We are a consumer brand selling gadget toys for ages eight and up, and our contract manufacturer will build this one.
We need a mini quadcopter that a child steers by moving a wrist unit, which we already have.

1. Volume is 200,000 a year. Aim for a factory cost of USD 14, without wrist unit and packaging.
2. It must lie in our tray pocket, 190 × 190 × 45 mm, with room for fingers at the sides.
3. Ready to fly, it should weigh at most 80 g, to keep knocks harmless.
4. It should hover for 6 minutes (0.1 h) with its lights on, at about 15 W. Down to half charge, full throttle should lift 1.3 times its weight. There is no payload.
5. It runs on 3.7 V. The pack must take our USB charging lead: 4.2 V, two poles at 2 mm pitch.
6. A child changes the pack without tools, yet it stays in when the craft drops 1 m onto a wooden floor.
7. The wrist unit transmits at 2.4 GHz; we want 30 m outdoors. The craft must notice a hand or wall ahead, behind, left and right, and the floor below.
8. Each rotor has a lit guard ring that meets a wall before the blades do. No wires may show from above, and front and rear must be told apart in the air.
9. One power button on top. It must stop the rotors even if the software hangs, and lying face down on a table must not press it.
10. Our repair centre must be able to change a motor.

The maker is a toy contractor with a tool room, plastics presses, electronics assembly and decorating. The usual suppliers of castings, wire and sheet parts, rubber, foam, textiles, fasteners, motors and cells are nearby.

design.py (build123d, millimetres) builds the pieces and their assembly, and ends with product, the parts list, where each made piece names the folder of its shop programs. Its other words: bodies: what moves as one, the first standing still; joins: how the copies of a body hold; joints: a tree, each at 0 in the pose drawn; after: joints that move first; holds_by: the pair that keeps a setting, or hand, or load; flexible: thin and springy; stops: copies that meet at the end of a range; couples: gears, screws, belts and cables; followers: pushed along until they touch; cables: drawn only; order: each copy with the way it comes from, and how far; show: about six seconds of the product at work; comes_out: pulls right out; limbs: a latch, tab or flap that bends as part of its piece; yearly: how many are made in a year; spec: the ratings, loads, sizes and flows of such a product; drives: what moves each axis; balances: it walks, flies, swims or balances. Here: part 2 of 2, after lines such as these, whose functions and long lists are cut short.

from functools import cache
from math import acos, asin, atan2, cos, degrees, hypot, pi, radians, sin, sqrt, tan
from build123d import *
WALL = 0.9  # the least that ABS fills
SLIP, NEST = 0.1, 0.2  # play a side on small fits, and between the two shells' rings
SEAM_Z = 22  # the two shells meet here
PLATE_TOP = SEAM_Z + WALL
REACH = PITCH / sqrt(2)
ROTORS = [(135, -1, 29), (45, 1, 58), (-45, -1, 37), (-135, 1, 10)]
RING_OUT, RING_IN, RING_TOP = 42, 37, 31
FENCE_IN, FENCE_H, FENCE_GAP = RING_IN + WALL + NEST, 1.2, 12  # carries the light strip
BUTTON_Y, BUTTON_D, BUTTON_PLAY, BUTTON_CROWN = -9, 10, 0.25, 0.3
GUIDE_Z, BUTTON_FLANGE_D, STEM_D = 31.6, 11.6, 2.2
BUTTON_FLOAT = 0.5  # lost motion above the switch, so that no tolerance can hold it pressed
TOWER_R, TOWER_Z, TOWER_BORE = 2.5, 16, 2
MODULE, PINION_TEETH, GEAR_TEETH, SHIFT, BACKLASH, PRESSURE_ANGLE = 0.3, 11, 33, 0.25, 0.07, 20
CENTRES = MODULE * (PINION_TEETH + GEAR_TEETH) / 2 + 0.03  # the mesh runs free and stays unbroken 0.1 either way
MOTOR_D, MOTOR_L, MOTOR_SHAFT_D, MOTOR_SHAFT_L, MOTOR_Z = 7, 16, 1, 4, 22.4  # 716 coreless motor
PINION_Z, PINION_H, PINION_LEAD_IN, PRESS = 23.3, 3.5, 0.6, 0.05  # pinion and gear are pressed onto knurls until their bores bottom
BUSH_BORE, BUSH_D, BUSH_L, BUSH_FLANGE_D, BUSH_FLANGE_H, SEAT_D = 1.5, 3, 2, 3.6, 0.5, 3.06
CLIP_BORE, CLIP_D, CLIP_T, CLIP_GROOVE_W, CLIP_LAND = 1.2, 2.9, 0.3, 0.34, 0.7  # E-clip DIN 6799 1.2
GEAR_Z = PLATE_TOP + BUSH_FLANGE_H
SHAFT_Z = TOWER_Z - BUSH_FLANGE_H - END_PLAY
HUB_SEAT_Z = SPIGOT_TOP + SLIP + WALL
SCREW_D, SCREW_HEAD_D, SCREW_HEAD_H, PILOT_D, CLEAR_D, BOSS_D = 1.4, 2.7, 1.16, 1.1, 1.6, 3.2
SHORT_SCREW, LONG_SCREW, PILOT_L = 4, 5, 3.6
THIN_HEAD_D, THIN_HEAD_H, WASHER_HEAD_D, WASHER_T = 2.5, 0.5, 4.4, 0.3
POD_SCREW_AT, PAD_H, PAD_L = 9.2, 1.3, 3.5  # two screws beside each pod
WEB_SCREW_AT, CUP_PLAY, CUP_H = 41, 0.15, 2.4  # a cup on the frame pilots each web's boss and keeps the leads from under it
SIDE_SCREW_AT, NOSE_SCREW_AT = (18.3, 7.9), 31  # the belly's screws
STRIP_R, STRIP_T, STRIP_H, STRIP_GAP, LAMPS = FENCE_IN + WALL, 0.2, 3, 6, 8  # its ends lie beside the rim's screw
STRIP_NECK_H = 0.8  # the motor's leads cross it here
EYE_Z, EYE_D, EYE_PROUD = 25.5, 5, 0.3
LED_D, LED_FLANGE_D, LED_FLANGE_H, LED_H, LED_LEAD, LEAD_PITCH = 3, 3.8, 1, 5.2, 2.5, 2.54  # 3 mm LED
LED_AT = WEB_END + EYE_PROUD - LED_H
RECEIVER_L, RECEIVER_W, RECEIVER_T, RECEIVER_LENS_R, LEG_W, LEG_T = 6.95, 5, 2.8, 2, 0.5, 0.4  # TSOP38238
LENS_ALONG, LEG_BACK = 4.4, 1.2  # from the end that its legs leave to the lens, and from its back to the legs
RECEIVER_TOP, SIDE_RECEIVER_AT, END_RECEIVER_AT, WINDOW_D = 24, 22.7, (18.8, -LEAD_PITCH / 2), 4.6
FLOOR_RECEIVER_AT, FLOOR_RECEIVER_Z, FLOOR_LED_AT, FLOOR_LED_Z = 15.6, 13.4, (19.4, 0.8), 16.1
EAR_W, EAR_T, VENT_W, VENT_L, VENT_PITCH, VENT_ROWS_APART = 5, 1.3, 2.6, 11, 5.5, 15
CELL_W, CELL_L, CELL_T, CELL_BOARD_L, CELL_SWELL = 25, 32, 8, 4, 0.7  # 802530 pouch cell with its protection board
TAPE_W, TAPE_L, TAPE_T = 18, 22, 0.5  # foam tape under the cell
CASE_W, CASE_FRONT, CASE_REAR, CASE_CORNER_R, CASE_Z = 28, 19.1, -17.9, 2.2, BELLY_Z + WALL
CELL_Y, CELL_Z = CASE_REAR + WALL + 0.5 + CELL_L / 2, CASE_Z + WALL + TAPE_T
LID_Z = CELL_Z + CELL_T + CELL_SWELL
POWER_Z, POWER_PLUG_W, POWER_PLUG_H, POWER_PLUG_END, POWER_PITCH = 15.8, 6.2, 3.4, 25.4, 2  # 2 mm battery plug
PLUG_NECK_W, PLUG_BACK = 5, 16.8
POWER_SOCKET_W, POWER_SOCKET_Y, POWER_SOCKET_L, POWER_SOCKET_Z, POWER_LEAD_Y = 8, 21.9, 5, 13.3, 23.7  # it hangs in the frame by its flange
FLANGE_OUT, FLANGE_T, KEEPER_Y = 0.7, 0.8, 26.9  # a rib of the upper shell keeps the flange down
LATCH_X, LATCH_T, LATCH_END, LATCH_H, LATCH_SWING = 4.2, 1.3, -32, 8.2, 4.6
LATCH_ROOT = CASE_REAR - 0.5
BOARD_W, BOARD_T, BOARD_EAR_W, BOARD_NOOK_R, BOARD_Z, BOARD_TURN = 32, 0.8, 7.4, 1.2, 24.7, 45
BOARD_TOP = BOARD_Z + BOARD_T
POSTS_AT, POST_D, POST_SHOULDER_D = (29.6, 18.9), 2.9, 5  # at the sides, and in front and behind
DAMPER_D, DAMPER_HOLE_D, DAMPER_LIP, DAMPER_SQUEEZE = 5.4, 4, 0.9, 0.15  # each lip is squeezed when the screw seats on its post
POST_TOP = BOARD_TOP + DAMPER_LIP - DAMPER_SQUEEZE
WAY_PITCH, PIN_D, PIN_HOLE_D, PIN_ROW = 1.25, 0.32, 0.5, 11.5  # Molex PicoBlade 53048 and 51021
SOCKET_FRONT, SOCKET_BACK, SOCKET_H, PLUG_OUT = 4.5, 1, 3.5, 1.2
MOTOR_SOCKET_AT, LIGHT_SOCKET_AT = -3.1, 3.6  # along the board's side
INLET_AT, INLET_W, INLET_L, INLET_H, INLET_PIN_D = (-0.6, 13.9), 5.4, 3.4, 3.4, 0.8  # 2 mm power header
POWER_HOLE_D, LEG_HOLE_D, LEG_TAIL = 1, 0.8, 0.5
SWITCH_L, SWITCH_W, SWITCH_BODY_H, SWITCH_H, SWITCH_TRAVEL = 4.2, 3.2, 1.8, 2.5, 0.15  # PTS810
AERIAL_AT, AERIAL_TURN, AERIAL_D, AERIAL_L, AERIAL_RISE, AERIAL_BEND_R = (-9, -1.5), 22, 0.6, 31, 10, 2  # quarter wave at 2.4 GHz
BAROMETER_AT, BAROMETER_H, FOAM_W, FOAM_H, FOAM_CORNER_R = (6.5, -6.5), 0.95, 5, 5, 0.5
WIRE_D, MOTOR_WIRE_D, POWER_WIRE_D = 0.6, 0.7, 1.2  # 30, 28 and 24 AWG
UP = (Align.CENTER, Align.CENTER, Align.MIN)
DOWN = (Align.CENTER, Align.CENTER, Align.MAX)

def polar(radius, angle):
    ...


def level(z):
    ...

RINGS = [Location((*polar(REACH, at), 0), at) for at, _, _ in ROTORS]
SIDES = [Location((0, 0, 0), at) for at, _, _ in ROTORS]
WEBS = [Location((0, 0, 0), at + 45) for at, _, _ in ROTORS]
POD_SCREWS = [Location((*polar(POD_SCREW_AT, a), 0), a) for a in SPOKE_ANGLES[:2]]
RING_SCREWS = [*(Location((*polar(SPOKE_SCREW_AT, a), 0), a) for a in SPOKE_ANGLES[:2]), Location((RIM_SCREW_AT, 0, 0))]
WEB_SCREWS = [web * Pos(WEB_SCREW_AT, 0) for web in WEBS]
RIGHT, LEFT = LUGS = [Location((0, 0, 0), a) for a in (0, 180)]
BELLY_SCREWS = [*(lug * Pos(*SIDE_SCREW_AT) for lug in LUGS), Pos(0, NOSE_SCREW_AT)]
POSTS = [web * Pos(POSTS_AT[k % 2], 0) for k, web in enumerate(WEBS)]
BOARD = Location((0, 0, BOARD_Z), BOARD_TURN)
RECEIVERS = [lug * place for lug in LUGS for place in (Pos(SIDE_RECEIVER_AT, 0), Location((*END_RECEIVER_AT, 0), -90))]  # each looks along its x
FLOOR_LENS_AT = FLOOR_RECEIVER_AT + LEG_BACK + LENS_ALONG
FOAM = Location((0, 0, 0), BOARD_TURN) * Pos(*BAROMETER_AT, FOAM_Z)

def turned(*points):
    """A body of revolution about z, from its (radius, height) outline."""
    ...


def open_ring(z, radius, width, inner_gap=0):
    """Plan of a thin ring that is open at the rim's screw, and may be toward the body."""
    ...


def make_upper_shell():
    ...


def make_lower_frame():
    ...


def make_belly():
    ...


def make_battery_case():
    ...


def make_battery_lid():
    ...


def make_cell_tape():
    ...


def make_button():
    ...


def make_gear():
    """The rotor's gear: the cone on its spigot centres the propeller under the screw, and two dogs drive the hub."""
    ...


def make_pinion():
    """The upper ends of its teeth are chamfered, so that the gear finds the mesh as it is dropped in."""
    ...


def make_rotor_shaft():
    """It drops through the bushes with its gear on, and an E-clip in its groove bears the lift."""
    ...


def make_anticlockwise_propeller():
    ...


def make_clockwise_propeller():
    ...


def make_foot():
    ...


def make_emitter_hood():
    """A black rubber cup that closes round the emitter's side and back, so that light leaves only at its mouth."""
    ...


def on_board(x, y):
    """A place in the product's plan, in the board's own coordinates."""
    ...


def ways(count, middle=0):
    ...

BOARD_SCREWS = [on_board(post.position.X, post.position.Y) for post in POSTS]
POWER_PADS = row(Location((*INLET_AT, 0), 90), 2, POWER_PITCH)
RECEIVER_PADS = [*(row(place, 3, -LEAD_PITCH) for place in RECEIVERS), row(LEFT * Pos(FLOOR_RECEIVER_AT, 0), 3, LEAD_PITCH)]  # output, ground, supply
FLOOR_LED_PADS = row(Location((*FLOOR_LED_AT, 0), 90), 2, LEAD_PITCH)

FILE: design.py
AERIAL_PAD = on_board(*AERIAL_AT)


@cache
def board_outline():
    with BuildSketch() as plan:
        RectangleRounded(BOARD_W, BOARD_W, BOARD_EAR_W / 2)
        for at, angle in zip(POSTS_AT, (-BOARD_TURN, BOARD_TURN)):
            SlotCenterToCenter(2 * at, BOARD_EAR_W, rotation=angle)
        fillet(plan.vertices().filter_by(lambda v: abs(max(abs(v.X), abs(v.Y)) - BOARD_W / 2) < 0.001), BOARD_NOOK_R)
    return plan.sketch


@cache
def make_flight_board():
    with BuildPart() as board:
        with BuildSketch():
            add(board_outline())
            with Locations(*BOARD_SCREWS):
                Circle(DAMPER_HOLE_D / 2, mode=Mode.SUBTRACT)
            with Locations(*POWER_PADS):
                Circle(POWER_HOLE_D / 2, mode=Mode.SUBTRACT)
            with Locations(*[pad for pads in RECEIVER_PADS for pad in pads], *FLOOR_LED_PADS, AERIAL_PAD):
                Circle(LEG_HOLE_D / 2, mode=Mode.SUBTRACT)
            with PolarLocations(0, 4):
                with Locations(*[(PIN_ROW, y) for y in ways(2, MOTOR_SOCKET_AT) + ways(4, LIGHT_SOCKET_AT)]):
                    Circle(PIN_HOLE_D / 2, mode=Mode.SUBTRACT)
        extrude(amount=BOARD_T)
    return board.part


AERIAL_TAIL = BOARD_T + LEG_TAIL
AERIAL_RUN = AERIAL_L - (AERIAL_RISE - AERIAL_BEND_R) - pi / 2 * AERIAL_BEND_R


@cache
def make_aerial():
    with BuildPart() as aerial:
        with BuildLine(Plane.XZ):
            FilletPolyline((0, -AERIAL_TAIL), (0, AERIAL_RISE), (AERIAL_BEND_R + AERIAL_RUN, AERIAL_RISE), radius=AERIAL_BEND_R)
        with BuildSketch(level(-AERIAL_TAIL)):
            Circle(AERIAL_D / 2)
        sweep()
    return aerial.part


@cache
def make_barometer_foam():
    with BuildPart() as foam:
        with BuildSketch():
            RectangleRounded(FOAM_W, FOAM_W, FOAM_CORNER_R)
        extrude(amount=FOAM_H)
    return foam.part


# Bought parts

def make_screw(length, head_d=SCREW_HEAD_D, head_h=SCREW_HEAD_H, washer_d=0):
    with BuildPart() as screw:
        add(turned((0, -length), (0.15, -length), (SCREW_D / 2, 0.8 * SCREW_D - length), (SCREW_D / 2, 0), (0, 0)))
        Cylinder(head_d / 2, head_h, align=UP)
        fillet(screw.edges().group_by(Axis.Z)[-1], min(0.5, head_h / 2))
        if washer_d:
            Cylinder(washer_d / 2, WASHER_T, align=UP)
        with BuildSketch(level(head_h)):  # cross recess
            Rectangle(1.6, 0.4)
            Rectangle(0.4, 1.6)
        extrude(amount=-0.6 * head_h, mode=Mode.SUBTRACT)
    return screw.part


def make_clip():
    with BuildPart() as clip:
        with BuildSketch():
            Circle(CLIP_D / 2)
            Circle(CLIP_BORE / 2, mode=Mode.SUBTRACT)
            Polygon((0, -0.5), (CLIP_BORE / 2, -0.5), (CLIP_D / 2, -0.8), (CLIP_D / 2, 0.8), (CLIP_BORE / 2, 0.5), (0, 0.5), align=None, mode=Mode.SUBTRACT)
        extrude(amount=-CLIP_T)
    return clip.part


def make_motor_can():
    with BuildPart() as can:
        Cylinder(MOTOR_D / 2, MOTOR_L, align=DOWN)
        fillet(can.edges().group_by(Axis.Z)[-1], 0.4)
        Cylinder(1.25, 0.5, align=UP)  # nose of the front bearing
        with Locations((0, 0, -MOTOR_L)):  # the rear cap lies inside the rim
            Cylinder(MOTOR_D / 2 - 0.5, 0.4, align=UP, mode=Mode.SUBTRACT)
        with PolarLocations(MOTOR_D * 0.3, 3, 90):
            Hole(0.35, 0.6)
        with Locations((0, 0, 0.5)):
            Hole(MOTOR_SHAFT_D / 2 + 0.03, MOTOR_L - 1.5)
    return can.part


def make_motor_shaft():
    with BuildPart() as shaft:
        with Locations((0, 0, MOTOR_SHAFT_L)):
            Cylinder(MOTOR_SHAFT_D / 2, MOTOR_SHAFT_L + MOTOR_L - 3, align=DOWN)
        chamfer(shaft.edges().group_by(Axis.Z)[-1], 0.1)
    return shaft.part


def make_bush():
    with BuildPart() as bush:
        Cylinder(BUSH_D / 2, BUSH_L, align=DOWN)
        chamfer(bush.edges().group_by(Axis.Z)[0], 0.2)
        Cylinder(BUSH_FLANGE_D / 2, BUSH_FLANGE_H, align=UP)
        Hole(BUSH_BORE / 2)
    return bush.part


def make_light_strip():
    with BuildPart() as strip:
        extrude(open_ring(0, STRIP_R, STRIP_T), amount=STRIP_H)
        with Locations((-STRIP_R, 0, STRIP_NECK_H)):
            Box(FENCE_GAP, FENCE_GAP, STRIP_H, align=UP, mode=Mode.SUBTRACT)
        with Locations((0, 0, STRIP_H / 2)):
            with PolarLocations(STRIP_R + 0.5, LAMPS, 180 / LAMPS):  # 0805 LEDs
                Box(0.8, 2, 1.25)
            with PolarLocations(STRIP_R + 0.3, LAMPS, 180 / LAMPS + 4):  # their resistors
                Box(0.4, 1, 0.5)
    return strip.part


def make_emitter(legs=LED_LEAD):
    with BuildPart() as led:
        Cylinder(LED_D / 2, LED_H, align=UP)
        fillet(led.edges().group_by(Axis.Z)[-1], LED_D / 2 - 0.1)
        Cylinder(LED_FLANGE_D / 2, LED_FLANGE_H, align=UP)
        with GridLocations(LEAD_PITCH, 0, 2, 1):
            Box(LEG_W, LEG_W, legs, align=DOWN)
    return led.part


def make_receiver():
    """It hangs from the board on straight legs, and looks along x."""
    with BuildPart() as receiver:
        with Locations((RECEIVER_T - LEG_BACK, 0, RECEIVER_TOP - LENS_ALONG)):
            Sphere(RECEIVER_LENS_R)
        with Locations((-LEG_BACK, 0, RECEIVER_TOP)):
            Box(RECEIVER_T, RECEIVER_W, RECEIVER_L, align=(Align.MIN, Align.CENTER, Align.MAX))
        with Locations((0, 0, RECEIVER_TOP)):
            with GridLocations(0, LEAD_PITCH, 1, 3):
                Box(LEG_T, LEG_W, BOARD_TOP + LEG_TAIL - RECEIVER_TOP, align=UP)
    return receiver.part


def make_floor_receiver():
    """It lies on its face, with the lens down and the three legs bent up into the board."""
    leg_z, start = FLOOR_RECEIVER_Z + RECEIVER_T - LEG_BACK - LEG_T / 2, (Align.MIN, Align.CENTER, Align.MIN)
    with BuildPart() as receiver:
        with Locations((FLOOR_LENS_AT, 0, FLOOR_RECEIVER_Z)):
            Sphere(RECEIVER_LENS_R)
        with Locations((FLOOR_LENS_AT - LENS_ALONG, 0, FLOOR_RECEIVER_Z)):
            Box(RECEIVER_L, RECEIVER_W, RECEIVER_T, align=start)
        with Locations((FLOOR_RECEIVER_AT - LEG_T / 2, 0, leg_z)):
            with GridLocations(0, LEAD_PITCH, 1, 3):
                Box(2, LEG_W, LEG_T, align=start)
                Box(LEG_T, LEG_W, BOARD_TOP + LEG_TAIL - leg_z, align=start)
    return receiver.part


def make_damper():
    """A grommet with a lip on each face of the board."""
    with BuildPart() as grommet:
        with Locations((0, 0, -DAMPER_LIP)):
            Cylinder(DAMPER_D / 2, BOARD_T + 2 * DAMPER_LIP, align=UP)
        fillet(grommet.edges().filter_by(GeomType.CIRCLE), DAMPER_LIP / 2)
        add(turned((DAMPER_HOLE_D / 2, 0), (DAMPER_D, 0), (DAMPER_D, BOARD_T), (DAMPER_HOLE_D / 2, BOARD_T)), mode=Mode.SUBTRACT)
        Hole(POST_D / 2)
    return grommet.part


def plug_body(count, play):
    """The part of a plug that enters the socket, with its key on top; the pins' row is on y."""
    width = (count - 1) * WAY_PITCH + 2.2 + 2 * play
    with BuildPart() as body:
        with Locations((1.3, 0, SOCKET_H / 2)):
            Box(SOCKET_FRONT + PLUG_OUT - 1.3, width, 2.4 + 2 * play, align=(Align.MIN, Align.CENTER, Align.CENTER))
            Box(SOCKET_FRONT + PLUG_OUT - 1.3, 0.8 + 2 * play, 1.45 + play, align=(Align.MIN, Align.CENTER, Align.MIN))
    return body.part


def make_socket(count):
    with BuildPart() as socket:
        with Locations((-SOCKET_BACK, 0, 0)):
            Box(SOCKET_BACK + SOCKET_FRONT, (count - 1) * WAY_PITCH + 3, SOCKET_H, align=(Align.MIN, Align.CENTER, Align.MIN))
        add(plug_body(count, -0.01), mode=Mode.SUBTRACT)
        with GridLocations(0, WAY_PITCH, 1, count):
            Cylinder(PIN_D / 2, BOARD_T + 0.8, align=DOWN)
    return socket.part


def make_plug(count):
    with BuildPart() as plug:
        add(plug_body(count, 0))
        with Locations((SOCKET_FRONT + PLUG_OUT - 0.3, 0, SOCKET_H / 2)):  # grip
            Box(0.6, (count - 1) * WAY_PITCH + 3, 2.4)
    return plug.part


def make_switch_body():
    with BuildPart() as body:
        Box(SWITCH_L, SWITCH_W, SWITCH_BODY_H, align=UP)
        with GridLocations(SWITCH_L, 2.15, 2, 2):
            Box(0.5, 0.55, 0.5, align=UP)
        with Locations((0, 0, SWITCH_BODY_H)):
            Hole(1.05, 1 + SWITCH_TRAVEL)
    return body.part


def make_switch_plunger():
    with BuildPart() as plunger:
        with Locations((0, 0, SWITCH_H)):
            Cylinder(1, SWITCH_H - SWITCH_BODY_H + 1, align=DOWN)
    return plunger.part


def make_cell():
    with BuildPart() as cell:
        with Locations((0, -CELL_BOARD_L / 2, 0)):
            Box(CELL_W, CELL_L - CELL_BOARD_L, CELL_T, align=UP)
        fillet(cell.edges().filter_by(Axis.Y), CELL_T * 0.3)
        chamfer(cell.faces().sort_by(Axis.Y)[0].edges(), 0.4)
        with Locations((0, (CELL_L - CELL_BOARD_L) / 2, CELL_T / 2)):  # the taped protection board
            Box(CELL_W - 3, CELL_BOARD_L, CELL_T * 0.8)
    return cell.part


def power_plug_body(play):
    """Two cut corners key it."""
    with BuildPart() as body:
        with BuildSketch(Plane.XZ.offset(-PLUG_BACK)) as section:
            with Locations((0, POWER_Z)):
                Rectangle(POWER_PLUG_W + 2 * play, POWER_PLUG_H + 2 * play)
            chamfer(section.vertices().group_by(Axis.Y)[-1], 0.7)
        extrude(amount=PLUG_BACK - POWER_PLUG_END)
    return body.part


def make_cell_plug():
    with BuildPart() as plug:
        add(power_plug_body(0))
        chamfer(plug.faces().sort_by(Axis.Y)[-1].edges(), 0.5)
        with Locations((0, CASE_FRONT - WALL / 2 - 0.04, POWER_Z)):  # two grooves take the case's wall
            with GridLocations(PLUG_NECK_W - SLIP + 2, 0, 2, 1):
                Box(2, WALL + 2 * SLIP, POWER_PLUG_H, mode=Mode.SUBTRACT)
        with BuildSketch(Plane.XZ.offset(-POWER_PLUG_END)):
            with Locations((-POWER_PITCH / 2, POWER_Z), (POWER_PITCH / 2, POWER_Z)):
                Circle(0.32)
        extrude(amount=3.5, mode=Mode.SUBTRACT)
    return plug.part


def make_battery_socket():
    with BuildPart() as socket:
        with Locations((0, POWER_SOCKET_Y + POWER_SOCKET_L / 2, PLATE_TOP)):
            Box(POWER_SOCKET_W, POWER_SOCKET_L, PLATE_TOP - POWER_SOCKET_Z, align=DOWN)
            chamfer(socket.edges().group_by(Axis.Z)[0], 0.6)
            with Locations((0, FLANGE_OUT / 2)):
                Box(POWER_SOCKET_W + 2 * FLANGE_OUT, POWER_SOCKET_L + FLANGE_OUT, FLANGE_T, align=UP)
        add(power_plug_body(SLIP), mode=Mode.SUBTRACT)
        with BuildSketch(Plane.XZ.offset(-POWER_PLUG_END)):
            with Locations((-POWER_PITCH / 2, POWER_Z), (POWER_PITCH / 2, POWER_Z)):
                Circle(0.3)
        extrude(amount=3)
    return socket.part


def inlet_plug_body(play):
    """One cut corner keys it."""
    with BuildPart() as body:
        with BuildSketch(level(0.8)) as plan:
            Rectangle(INLET_W - 1 + 2 * play, INLET_L - 1 + 2 * play)
            chamfer(plan.vertices().group_by(Axis.Y)[-1].sort_by(Axis.X)[-1], 0.6)
        extrude(amount=INLET_H)
    return body.part


def make_inlet_socket():
    with BuildPart() as socket:
        Box(INLET_W, INLET_L, INLET_H, align=UP)
        add(inlet_plug_body(-0.01), mode=Mode.SUBTRACT)
        with GridLocations(POWER_PITCH, 0, 2, 1):
            Hole(INLET_PIN_D / 2)
    return socket.part


def make_inlet_pin():
    with BuildPart() as pin:
        with Locations((0, 0, INLET_H)):
            Cylinder(INLET_PIN_D / 2, INLET_H + BOARD_T + LEG_TAIL, align=DOWN)
    return pin.part


def make_inlet_plug():
    with BuildPart() as plug:
        add(inlet_plug_body(0))
        with Locations((0, 0, INLET_H + 0.2)):  # grip
            Box(INLET_W, INLET_L - 1, 0.6, align=UP)
        with GridLocations(POWER_PITCH, 0, 2, 1):  # each lead's contact grips its pin in here
            Hole(POWER_WIRE_D / 2)
    return plug.part


def rotor_place(k):
    return Location((*polar(REACH, ROTORS[k][0]), 0), ROTORS[k][2])


def pinion_place(k):
    """The pinion, turned so that its teeth stand in the gear's gaps."""
    at, _, blade_angle = ROTORS[k]
    turn = 180 / PINION_TEETH - (blade_angle - at - 180) * GEAR_TEETH / PINION_TEETH
    return RINGS[k] * Location((-CENTRES, 0, PINION_Z), turn)


FLIP = Rotation(180, 0, 0)
OUTWARD = Rotation(0, 90, 0) * Rotation(0, 0, 90)
MOTOR = Location((-CENTRES, 0, MOTOR_Z))
MOTOR_SOCKET = Location((PIN_ROW, MOTOR_SOCKET_AT, BOARD_TOP))
LIGHT_SOCKET = Location((PIN_ROW, LIGHT_SOCKET_AT, BOARD_TOP))
SWITCH = Location((0, BUTTON_Y, BOARD_TOP))
INLET = Location((*INLET_AT, BOARD_TOP))
FLOOR_EYE = Location((*FLOOR_LED_AT, FLOOR_LED_Z)) * FLIP
# Each motor turns against its rotor
CLOCKWISE_PODS, ANTICLOCKWISE_PODS = ([ring for ring, (_, hand, _) in zip(RINGS, ROTORS) if hand == way] for way in (1, -1))

if __name__ == "__main__":
    clockwise, anticlockwise = make_clockwise_propeller(), make_anticlockwise_propeller()
    short_screw, long_screw, bush, clip = make_screw(SHORT_SCREW), make_screw(LONG_SCREW), make_bush(), make_clip()
    thin_screw, washer_screw = make_screw(SHORT_SCREW, THIN_HEAD_D, THIN_HEAD_H), make_screw(SHORT_SCREW, washer_d=WASHER_HEAD_D)
    can, motor_shaft, strip, emitter = make_motor_can(), make_motor_shaft(), make_light_strip(), make_emitter()
    motor_socket, motor_plug, light_socket, light_plug = make_socket(2), make_plug(2), make_socket(4), make_plug(4)
    damper, receiver = make_damper(), make_receiver()
    assembly = Compound(children=[
        Location() * make_lower_frame(),  # Lower frame-1
        Location() * make_upper_shell(),  # Upper shell-1
        Location() * make_belly(),  # Belly-1
        Location((0, BUTTON_Y, 0)) * make_button(),  # Button-1
        rotor_place(0) * clockwise,  # Front clockwise propeller-1
        rotor_place(1) * anticlockwise,  # Front anticlockwise propeller-1
        rotor_place(2) * clockwise,  # Rear clockwise propeller-1
        rotor_place(3) * anticlockwise,  # Rear anticlockwise propeller-1
        *[rotor_place(k) * Pos(0, 0, HUB_SEAT_Z) * short_screw for k in range(4)],  # Propeller screw
        *[rotor_place(k) * make_gear() for k in range(4)],  # Gear
        *[rotor_place(k) * Pos(0, 0, SHAFT_Z) * make_rotor_shaft() for k in range(4)],  # Rotor shaft
        *[ring * Pos(0, 0, SHAFT_Z) * Rot(0, 0, 180) * clip for ring in RINGS],  # Shaft clip
        *[ring * Pos(0, 0, PLATE_TOP) * bush for ring in RINGS],  # Bush
        *[ring * Pos(0, 0, TOWER_Z) * FLIP * bush for ring in RINGS],  # Bush
        *[ring * MOTOR * can for ring in CLOCKWISE_PODS],  # Motor can
        *[ring * MOTOR * motor_shaft for ring in CLOCKWISE_PODS],  # Motor shaft
        *[ring * MOTOR * can for ring in ANTICLOCKWISE_PODS],  # Anticlockwise motor can
        *[ring * MOTOR * motor_shaft for ring in ANTICLOCKWISE_PODS],  # Anticlockwise motor shaft
        *[pinion_place(k) * make_pinion() for k in range(4)],  # Pinion
        *[ring * Pos(-CENTRES, 0, 0) * make_foot() for ring in RINGS],  # Foot
        *[ring * Pos(0, 0, PLATE_TOP) * strip for ring in RINGS],  # Light strip
        *[web * Pos(LED_AT, 0, EYE_Z) * OUTWARD * emitter for web in WEBS],  # Infrared emitter
        FLOOR_EYE * make_emitter(BOARD_TOP + LEG_TAIL - FLOOR_LED_Z),  # Floor emitter-1
        *[web * Pos(LED_AT, 0, EYE_Z) * OUTWARD * make_emitter_hood() for web in WEBS],  # Emitter hood
        FLOOR_EYE * make_emitter_hood(),  # Emitter hood-5
        *[place * receiver for place in RECEIVERS],  # Infrared receiver
        LEFT * make_floor_receiver(),  # Floor receiver-1
        BOARD * make_flight_board(),  # Flight board-1
        *[post * Pos(0, 0, BOARD_Z) * damper for post in POSTS],  # Board damper
        *[post * Pos(0, 0, POST_TOP) * washer_screw for post in POSTS],  # Board screw
        *[side * MOTOR_SOCKET * motor_socket for side in SIDES],  # Motor socket
        *[side * MOTOR_SOCKET * motor_plug for side in SIDES],  # Motor plug
        *[side * LIGHT_SOCKET * light_socket for side in SIDES],  # Light socket
        *[side * LIGHT_SOCKET * light_plug for side in SIDES],  # Light plug
        INLET * make_inlet_socket(),  # Inlet socket-1
        *[INLET * Pos(side * POWER_PITCH / 2, 0) * make_inlet_pin() for side in (-1, 1)],  # Inlet pin
        INLET * make_inlet_plug(),  # Inlet plug-1
        SWITCH * make_switch_body(),  # Switch body-1
        SWITCH * make_switch_plunger(),  # Switch plunger-1
        Location((*AERIAL_AT, BOARD_TOP), AERIAL_TURN) * make_aerial(),  # Aerial-1
        FOAM * make_barometer_foam(),  # Barometer foam-1
        Location() * make_battery_socket(),  # Battery socket-1
        Location() * make_battery_case(),  # Battery case-1
        Location() * make_battery_lid(),  # Battery lid-1
        Location((0, CELL_Y - CELL_BOARD_L / 2, CELL_Z - TAPE_T)) * make_cell_tape(),  # Cell tape-1
        Location((0, CELL_Y, CELL_Z)) * make_cell(),  # Cell-1
        Location() * make_cell_plug(),  # Cell plug-1
        *[screw * Pos(0, 0, SEAM_Z) * FLIP * thin_screw for screw in WEB_SCREWS],  # Web screw
        *[screw * Pos(0, 0, SEAM_Z - EAR_T) * FLIP * long_screw for screw in BELLY_SCREWS],  # Belly screw
        *[ring * screw * Pos(0, 0, SEAM_Z - PAD_H) * FLIP * long_screw for ring in RINGS for screw in POD_SCREWS],  # Pod screw
        *[ring * screw * Pos(0, 0, SEAM_Z) * FLIP * thin_screw for ring in RINGS for screw in RING_SCREWS],  # Ring screw
    ])


def lead(diameter, colour, *stations, body="frame"):
    """A wire through stations, each (frame of reference, point, direction)."""
    through = [[body, list((place * Pos(*point)).position), list(Vector(*way).normalized().rotate(Axis.Z, place.orientation.Z))] for place, point, way in stations]
    return {"d": diameter, "finish": f"{colour} plastic", "through": through}


def quarter_leads(k):
    """The six leads of one quarter: motor, light strip and infrared emitter."""
    side, web = SIDES[k], WEBS[k]
    plug_x, plug_z = PIN_ROW + SOCKET_FRONT + PLUG_OUT, BOARD_TOP + SOCKET_H / 2
    motor_x, rise_at, bend = REACH - CENTRES, MOTOR_D / 2 + 0.55, 2.4
    can_z, trough_z = MOTOR_Z - MOTOR_L, PLATE_TOP + STRIP_NECK_H + MOTOR_WIRE_D / 2 + SLIP
    out, inward, up, down = (1, 0, 0), (-1, 0, 0), (0, 0, 1), (0, 0, -1)
    leads = []
    colours = ("red", "blue") if ROTORS[k][1] > 0 else ("white", "black")  # a clockwise motor turns an anticlockwise rotor
    for s, y, colour in zip((-1, 1), ways(2, MOTOR_SOCKET_AT), colours):
        apart, rise_x = s * MOTOR_WIRE_D / 2, motor_x - rise_at
        leads.append(lead(MOTOR_WIRE_D, colour, (side, (rise_x + 2 * bend, apart, can_z + 0.4), down), (side, (rise_x + bend, apart, can_z + 0.3 - bend), inward),
                          (side, (rise_x, apart, can_z + 0.3), up), (side, (rise_x, apart, trough_z - bend), up), (side, (rise_x - bend, apart, trough_z), inward),
                          (side, (REACH - RING_IN + 1.5, apart, trough_z), inward), (side, (plug_x, y, plug_z), inward)))
    pins = ways(4, LIGHT_SOCKET_AT)
    pad_x, pad_y = polar(STRIP_R + STRIP_T + WIRE_D / 2, 12)
    for y, z, colour in zip(pins[:2], (0.8, STRIP_H - 0.7), ("red", "black")):
        leads.append(lead(WIRE_D, colour, (side, (plug_x, y, plug_z), out), (side, (REACH - pad_x, pad_y, PLATE_TOP + z), (0.2, 1, 0))))
    lane = -(BOSS_D / 2 + WALL + WIRE_D)  # beside the cups
    for s, y, colour in zip((-1, 1), pins[2:], ("yellow", "green")):
        z = plug_z - s * 0.4
        leads.append(lead(WIRE_D, colour, (side, (plug_x, y, plug_z), out), (side, (plug_x + 2.8 - s * 0.3, y + 3.2, z), (0.2, 1, 0)),
                          (web, (NOSE_SCREW_AT, lane - 0.5, z - 0.5), (1, 0.2, -0.2)), (web, (WEB_SCREW_AT, lane, PLATE_TOP + 1 + s * 0.4), out),
                          (web, (LED_AT - LED_LEAD, s * LEAD_PITCH / 2, EYE_Z), out)))
    return leads


def battery_lead(x, colour):
    """From the battery socket over the board's front screw to the inlet plug."""
    here, (inlet_x, inlet_y) = Location(), INLET_AT
    bend, z = (POWER_LEAD_Y - inlet_y) / 2, BOARD_TOP + INLET_H + 0.8
    return lead(POWER_WIRE_D, colour, (here, (x, POWER_LEAD_Y, PLATE_TOP + FLANGE_T), (0, 0, 1)), (here, (x, POWER_LEAD_Y, z - 1), (0, 0, 1)),
                (here, (x + inlet_x / 2, inlet_y + bend - 0.3, z + bend - 0.5), (0, -1, 0)), (here, (x + inlet_x, inlet_y, z), (0, 0, -1)),
                (here, (x + inlet_x, inlet_y, BOARD_TOP + INLET_H), (0, 0, -1)))


def cell_lead(side, colour):
    """From an end of the protection board, in a loose bow, to the plug's flank."""
    here, front = Location(), CELL_Y + CELL_L / 2
    return lead(POWER_WIRE_D, colour, (here, (side * (CELL_W / 2 - 2), front, POWER_Z - 1), (-side, 0.9, 0)),
                (here, (side * CELL_W / 4, PLUG_BACK + 0.7, POWER_Z - 0.5), (-side, 0, 0.2)),
                (here, (side * POWER_PLUG_W / 2, PLUG_BACK + POWER_WIRE_D / 2, POWER_Z), (-side, 0, 0)), body="battery")


def copies(name, count=4, first=1):
    return [f"{name}-{n}" for n in range(first, first + count)]


def put(what, way, travel):
    return {"put": what, "from": list(way), "travel": travel}


FOUR = range(1, 5)
ABOVE, BELOW = (0, 0, 1), (0, 0, -1)
PROPELLERS = ["Front clockwise propeller-1", "Front anticlockwise propeller-1", "Rear clockwise propeller-1", "Rear anticlockwise propeller-1"]
BLUE = "#4fd2f2 plastic"
MOTOR_NAME = "coreless motor 7 x 16, {}, knurled shaft 1, 3.7 V, 60000 rpm, 0.6 ohm, 1.3 A, with {} 28 AWG leads"
CLOCKWISE_MOTOR, ANTICLOCKWISE_MOTOR = MOTOR_NAME.format("clockwise", "red and blue"), MOTOR_NAME.format("anticlockwise", "white and black")
MOTORS = [[f"{'Motor' if hand > 0 else 'Anticlockwise motor'} {part}-{k // 2 + 1}" for part in ("can", "shaft")] for k, (_, hand, _) in enumerate(ROTORS)]
INLET_NAME = "2-pole board header, 2 mm pitch, keyed, 10 A peak"
SWITCH_NAME = "tactile switch 4.2 x 3.2 x 2.5, surface mount, 4 N"
EMITTER = {"bought": "infrared LED 3 mm, 940 nm, pulsed, 0.01 W mean", "material": "epoxy", "finish": "#202030 plastic", "grams": 0.1}
SMALL_SCREW = {"material": "steel, nickel plated", "finish": "nickel", "threads": [{"male": True, "d": SCREW_D, "pitch": -0.45, "from": [0, 0, 0], "to": [0, 0, -SHORT_SCREW]}]}
THIN_SCREW = {"bought": "thin-head tapping screw 1.4 x 4, cross recess, head 2.5 x 0.5", **SMALL_SCREW}
LATCHES = {"right latch": 1, "left latch": -1}
RATIO = GEAR_TEETH / PINION_TEETH

product = {
    "name": "Firefly gesture-controlled mini quadcopter",
    "yearly": 200000,
    "pieces": {
        "Lower frame": {"folder": "lower_frame", "material": "ABS", "finish": BLUE},
        "Upper shell": {"folder": "upper_shell", "material": "ABS", "finish": BLUE},
        "Belly": {"folder": "belly", "material": "ABS", "finish": BLUE},
        "Button": {"folder": "button", "material": "ABS", "finish": BLUE},
        "Front clockwise propeller": {"folder": "clockwise_propeller", "material": "PA6", "finish": "white plastic"},
        "Front anticlockwise propeller": {"folder": "anticlockwise_propeller", "material": "PA6", "finish": "white plastic"},
        "Rear clockwise propeller": {"folder": "clockwise_propeller", "material": "PA6", "finish": "black plastic"},
        "Rear anticlockwise propeller": {"folder": "anticlockwise_propeller", "material": "PA6", "finish": "black plastic"},

        "Gear": {"folder": "gear", "material": "acetal (POM)", "finish": "#d9d6b8 plastic"},
        "Pinion": {"folder": "pinion", "material": "PA6", "finish": "#d9d6b8 plastic"},
        "Rotor shaft": {"folder": "rotor_shaft", "material": "stainless steel 420", "finish": "steel"},
        "Foot": {"folder": "foot", "material": "rubber NR", "finish": "black rubber"},
        "Emitter hood": {"folder": "emitter_hood", "material": "rubber EPDM", "finish": "black rubber"},
        "Flight board": {"folder": "flight_board", "material": "FR4", "finish": "green"},
        "Aerial": {"folder": "aerial", "material": "copper", "finish": "copper"},
        "Barometer foam": {"folder": "barometer_foam", "material": "foam", "finish": "black foam"},
        "Battery case": {"folder": "battery_case", "material": "ABS", "finish": BLUE},
        "Battery lid": {"folder": "battery_lid", "material": "ABS", "finish": BLUE},
        "Cell tape": {"folder": "cell_tape", "material": "foam", "finish": "black foam"},
        "Motor can": {"bought": CLOCKWISE_MOTOR, "material": "steel, nickel plated", "finish": "nickel", "grams": 2.85},
        "Motor shaft": {"bought": CLOCKWISE_MOTOR, "material": "stainless steel", "finish": "steel", "grams": 0.15},
        "Anticlockwise motor can": {"bought": ANTICLOCKWISE_MOTOR, "material": "steel, nickel plated", "finish": "nickel", "grams": 2.85},
        "Anticlockwise motor shaft": {"bought": ANTICLOCKWISE_MOTOR, "material": "stainless steel", "finish": "steel", "grams": 0.15},
        "Shaft clip": {"bought": "E-clip DIN 6799 size 1.2", "material": "spring steel", "finish": "blackened steel", "flexible": True},
        "Bush": {"bought": "miniature flanged sintered bronze bush 1.5 x 3 x 2, flange 3.6 x 0.5, oiled", "material": "sintered bronze", "finish": "bronze", "grams": 0.09},
        "Light strip": {"bought": "flexible LED strip 3 x 240, die cut, 8 white LEDs with resistors, 3.7 V 0.3 W, self-adhesive", "material": "polyimide", "finish": "white plastic", "grams": 0.4, "flexible": True},
        "Infrared emitter": EMITTER,
        "Floor emitter": EMITTER,
        "Infrared receiver": {"bought": "infrared receiver TSOP38238, 38 kHz, 3 V", "material": "epoxy", "finish": "black plastic", "grams": 0.25},
        "Floor receiver": {"bought": "infrared receiver TSOP38238, 38 kHz, 3 V, formed leads", "material": "epoxy", "finish": "black plastic", "grams": 0.25},
        "Board damper": {"bought": "silicone damping grommet for flight boards, 4 mm hole, bore 2.9", "material": "silicone", "finish": "black rubber"},
        "Inlet socket": {"bought": INLET_NAME, "material": "PA6", "finish": "white plastic", "grams": 0.1},
        "Inlet pin": {"bought": INLET_NAME, "material": "brass", "finish": "nickel"},
        "Inlet plug": {"bought": "2-pole crimp plug, 2 mm pitch, keyed, 10 A peak", "material": "PA6", "finish": "white plastic", "grams": 0.08},
        "Motor socket": {"bought": "Molex PicoBlade 53048 right-angle header, 2 ways, 2 A with 28 AWG", "material": "PA6", "finish": "white plastic", "grams": 0.08},
        "Motor plug": {"bought": "Molex PicoBlade 51021 plug, 2 ways, 2 A with 28 AWG", "material": "PA6", "finish": "white plastic", "grams": 0.04},
        "Light socket": {"bought": "Molex PicoBlade 53048 right-angle header, 4 ways, 1 A", "material": "PA6", "finish": "white plastic", "grams": 0.13},
        "Light plug": {"bought": "Molex PicoBlade 51021 plug, 4 ways, 1 A", "material": "PA6", "finish": "white plastic", "grams": 0.07},
        "Switch body": {"bought": SWITCH_NAME, "material": "PA6", "finish": "steel", "grams": 0.05},
        "Switch plunger": {"bought": SWITCH_NAME, "material": "acetal (POM)", "finish": "black plastic", "grams": 0.01},
        "Battery socket": {"bought": "2-pole battery socket, 2 mm pitch, 10 A peak, flanged, with 24 AWG leads", "material": "PA6", "finish": "white plastic", "grams": 0.5},
        "Cell": {"bought": "lithium polymer cell 802530, 3.7 V, 500 mAh, 25C, 8 x 25 x 32 with protection board (10 A cut-off) and thermistor", "material": "cell in aluminium foil", "finish": "aluminium", "grams": 11},
        "Cell plug": {"bought": "2-pole battery plug, 2 mm pitch, 10 A peak, panel mount", "material": "PA6", "finish": "white plastic", "grams": 0.2},
        "Propeller screw": {"bought": "TAPPING 1.4x4", "finish": "nickel"},
        "Board screw": {"bought": "washer-head tapping screw 1.4 x 4, cross recess, washer 4.4", **SMALL_SCREW},
        "Pod screw": {"bought": "TAPPING 1.4x5", "finish": "nickel"},
        "Belly screw": {"bought": "TAPPING 1.4x5", "finish": "nickel"},
        "Web screw": THIN_SCREW,
        "Ring screw": THIN_SCREW,
    },
    "bodies": {
        "frame": ["Lower frame-1"],
        **{f"rotor {n}": [PROPELLERS[n - 1], f"Propeller screw-{n}", f"Gear-{n}", f"Rotor shaft-{n}", f"Shaft clip-{n}"] for n in FOUR},
        **{f"motor {n}": [MOTORS[n - 1][1], f"Pinion-{n}"] for n in FOUR},
        "button": ["Button-1"],
        "plunger": ["Switch plunger-1"],
        "battery": ["Battery case-1", "Battery lid-1", "Cell tape-1", "Cell-1", "Cell plug-1"],
    },
    "joins": [
        *[[part, "Lower frame-1", "press"] for part in (*copies("Bush", 8), *(can for can, _ in MOTORS))],  # on crush ribs
        *[join for n in FOUR for join in (
            [f"Pinion-{n}", MOTORS[n - 1][1], "press"], [f"Gear-{n}", f"Rotor shaft-{n}", "press"],  # the knurls are drawn plain
            [f"Shaft clip-{n}", f"Rotor shaft-{n}", "snap"], [f"Board damper-{n}", "Flight board-1", "snap"],
            [f"Foot-{n}", "Lower frame-1", "snap"], [f"Light strip-{n}", "Lower frame-1", "glue"], [f"Infrared emitter-{n}", f"Emitter hood-{n}", "press"],
            [f"Motor socket-{n}", "Flight board-1", "solder"], [f"Light socket-{n}", "Flight board-1", "solder"])],
        ["Floor emitter-1", "Emitter hood-5", "press"],
        *[[f"{kind} plug-{n}", f"{kind} socket-{n}", "press"] for kind in ("Motor", "Light") for n in FOUR],
        ["Inlet plug-1", "Inlet socket-1", "press"],
        *[[part, "Flight board-1", "solder"] for part in ("Switch body-1", "Aerial-1", *copies("Inlet pin", 2), "Floor emitter-1", "Floor receiver-1", *copies("Infrared receiver"))],
        ["Barometer foam-1", "Upper shell-1", "glue"],
        ["Cell tape-1", "Battery case-1", "glue"], ["Cell-1", "Cell tape-1", "glue"],
        ["Battery lid-1", "Battery case-1", "weld"],  # ultrasonic; the ridge that melts is not drawn
    ],
    "joints": [
        *[{"name": f"rotor {n}", "type": "hinge", "on": "frame", "moves": f"rotor {n}", "at": [*polar(REACH, at), GEAR_Z], "axis": [0, 0, hand]}
          for n, (at, hand, _) in zip(FOUR, ROTORS)],
        *[{"name": f"motor {n}", "type": "hinge", "on": "frame", "moves": f"motor {n}", "at": [*polar(REACH - CENTRES, at), MOTOR_Z], "axis": [0, 0, hand]}
          for n, (at, hand, _) in zip(FOUR, ROTORS)],
        {"name": "button", "type": "slide", "on": "frame", "moves": "button", "at": [0, BUTTON_Y, GUIDE_Z], "axis": [0, 0, -1], "range": [-BUTTON_FLOAT, SWITCH_TRAVEL],
         "holds_by": "hand"},  # it rests on the switch's plunger, whose spring returns it
        {"name": "plunger", "type": "slide", "on": "frame", "moves": "plunger", "at": [0, BUTTON_Y, BOARD_TOP], "axis": [0, 0, -1], "range": [0, SWITCH_TRAVEL],
         "holds_by": ["Switch plunger-1", "Switch body-1"]},
        {"name": "battery", "type": "slide", "on": "frame", "moves": "battery", "at": [0, 0, POWER_Z], "axis": [0, -1, 0], "range": [0, 85],
         "comes_out": True, "after": dict.fromkeys(LATCHES, LATCH_SWING - 0.3), "holds_by": ["Battery case-1", "Lower frame-1"]},
    ],
    "limbs": [{"name": name, "of": "Battery case-1", "box": [[min(0, side * CASE_W / 2), LATCH_END - 1, CASE_Z], [max(0, side * CASE_W / 2), LATCH_ROOT, SEAM_Z]],
               "at": [side * LATCH_X, LATCH_ROOT, LID_Z], "axis": [0, 0, -side], "range": [0, LATCH_SWING]} for name, side in LATCHES.items()],
    "stops": [{"joint": "button", "at": -BUTTON_FLOAT, "between": ["Button-1", "Upper shell-1"]},
              {"joint": "plunger", "at": SWITCH_TRAVEL, "between": ["Switch plunger-1", "Switch body-1"]}],
    "followers": [{"joint": "plunger", "between": ["Switch plunger-1", "Button-1"], "toward": -1}],
    "couples": [{"follows": f"motor {n}", "drive": f"rotor {n}", "ratio": -RATIO, "between": [f"Pinion-{n}", f"Gear-{n}"]} for n in FOUR],
    # The motor gives 0.57 mN m per ampere above 0.15 A: 1.3 A lasting and 2 A at full throttle, through 3 : 1 at 85 %.
    # A rotor takes about 1.68 mN m (1.3 A) at 10600 rpm in hover, with 7 % of its lift lost on the spokes. At 13000 rpm, on a fresh cell,
    # the four lift 1.5 times the craft's weight, and at half charge 1.37 times.
    "drives": [{"joint": f"rotor {n}", "by": MOTORS[n - 1], "rated": 0.00165, "peak": 0.0027, "speed": 78000} for n in FOUR],
    "balances": True,
    # Rails:    CELL 3.7 V, 4.4 A in hover and 8.5 A at the peak, by the battery socket, two 24 AWG leads and the inlet plug to J1;
    #           the cell's protection board is its fuse, and opens at 10 A, within what cell and plugs bear;
    #           VBAT from CELL through the main switch Q10, for everything on board;
    #           +3V0 from the regulator U5, 40 mA, for controller, inertial sensor, barometer, radio and receivers.
    # Motors:   1 to 4 on J2 to J5, between VBAT and the MOSFETs Q1 to Q4 (5 A) with diodes D1 to D4; two 28 AWG leads each,
    #           up the pod's duct and along the inner spoke's trough. No brakes or encoders: the inertial sensor U2 closes the loop.
    #           The controller reads each motor's current on its shunt, R20 to R23, holds it to 2 A, and stops all four when one is blocked for 0.1 s.
    # Lights:   four strips of 80 mA on pins 1 and 2 of J6 to J9, switched by Q5; two leads each to the gap in the ring's fence.
    # Infrared: four emitters on pins 3 and 4 of J6 to J9 with two leads each along the web, and the floor's emitter on J11, pulsed in turn with
    #           50 mA for a tenth of the time by Q6 to Q9 and Q12. The receivers U6 to U10 hang from the board, and one looks the way of each emitter.
    # Stop:     the button SW1 closes Q10, and after a second the controller holds it closed by Q11. The next press resets the controller through R33 and C21,
    #           whatever its program does: the pull-down resistors stop every drive, and Q10 cuts the cell off as the button is let go.
    "cables": [*[wire for k in range(4) for wire in quarter_leads(k)],
               battery_lead(POWER_PITCH / 2, "red"), battery_lead(-POWER_PITCH / 2, "black"), cell_lead(1, "red"), cell_lead(-1, "black")],
    "order": [
        {"put": ["Lower frame-1"]},
        put(copies("Bush"), ABOVE, 8),
        put(copies("Bush", first=5), BELOW, 18),
        *[step for n in FOUR for step in (
            {"group": f"motor {n}", "steps": [{"put": MOTORS[n - 1]}, put([f"Pinion-{n}"], ABOVE, 6)]},
            put([f"@motor {n}"], ABOVE, 22),
            {"group": f"spindle {n}", "steps": [{"put": [f"Rotor shaft-{n}"]}, put([f"Gear-{n}"], ABOVE, 8)]},
            put([f"@spindle {n}"], ABOVE, 16),
            put([f"Shaft clip-{n}"], (*polar(1, ROTORS[n - 1][0]), 0), 9))],
        put(copies("Foot"), BELOW, 6),
        put(copies("Light strip"), ABOVE, 6),
        *[step for n, (at, _, _) in zip(FOUR, ROTORS) for step in (
            {"group": f"eye {n}", "steps": [{"put": [f"Emitter hood-{n}"]}, put([f"Infrared emitter-{n}"], (*polar(1, at + 45), 0), 9)]},
            put([f"@eye {n}"], ABOVE, 8))],
        put(["Battery socket-1"], ABOVE, 12),
        {"group": "floor eye", "steps": [{"put": ["Emitter hood-5"]}, put(["Floor emitter-1"], BELOW, 18)]},
        {"group": "board", "steps": [
            {"put": ["Flight board-1"]}, put(["Switch body-1", "Switch plunger-1"], ABOVE, 5),
            put([*copies("Motor socket"), *copies("Light socket")], ABOVE, 6), put(["Inlet socket-1", *copies("Inlet pin", 2)], ABOVE, 6),
            *[put([name], BELOW, 12) for name in copies("Infrared receiver")],
            put(["Floor receiver-1"], BELOW, 14), put(["@floor eye"], BELOW, 14), put(["Aerial-1"], ABOVE, 6), put(copies("Board damper"), ABOVE, 5)]},
        put(["@board"], ABOVE, 20),
        put(copies("Board screw"), ABOVE, 12),
        *[put([f"Motor plug-{n}", f"Light plug-{n}"], (*polar(1, at), 0), 4) for n, (at, _, _) in zip(FOUR, ROTORS)],
        put(["Inlet plug-1"], ABOVE, 5),
        {"group": "top", "steps": [{"put": ["Upper shell-1"]}, put(["Button-1"], BELOW, 18), put(["Barometer foam-1"], BELOW, 12)]},
        put(["@top"], ABOVE, 18),
        put(copies("Pod screw", 8), BELOW, 8),
        put([*copies("Ring screw", 12), *copies("Web screw")], BELOW, 8),
        put(["Belly-1"], BELOW, 24),
        put(copies("Belly screw", 3), BELOW, 18),
        put(PROPELLERS, ABOVE, 12),
        put(copies("Propeller screw"), ABOVE, 8),
        {"group": "battery", "steps": [{"put": ["Battery case-1"]}, put(["Cell tape-1"], ABOVE, 10), put(["Cell-1", "Cell plug-1"], ABOVE, 10),
                                       put(["Battery lid-1"], ABOVE, 8)]},
        put(["@battery"], (0, -1, 0), 110),
    ],
    "show": [
        {"move": {"button": SWITCH_TRAVEL}, "seconds": 1},
        {"move": {"button": 0}, "light": True, "seconds": 0.5},
        {"move": {f"rotor {n}": 360 for n in FOUR}, "light": True, "seconds": 1.5, "steady": True},
        {"move": {f"rotor {n}": 2880 for n in FOUR}, "light": True, "seconds": 3.5, "steady": True},
    ],
    "spec": {"size": [170, 170, 38], "grams": 88, "volts": 3.7, "watts": 16, "run_hours": 0.092},
}
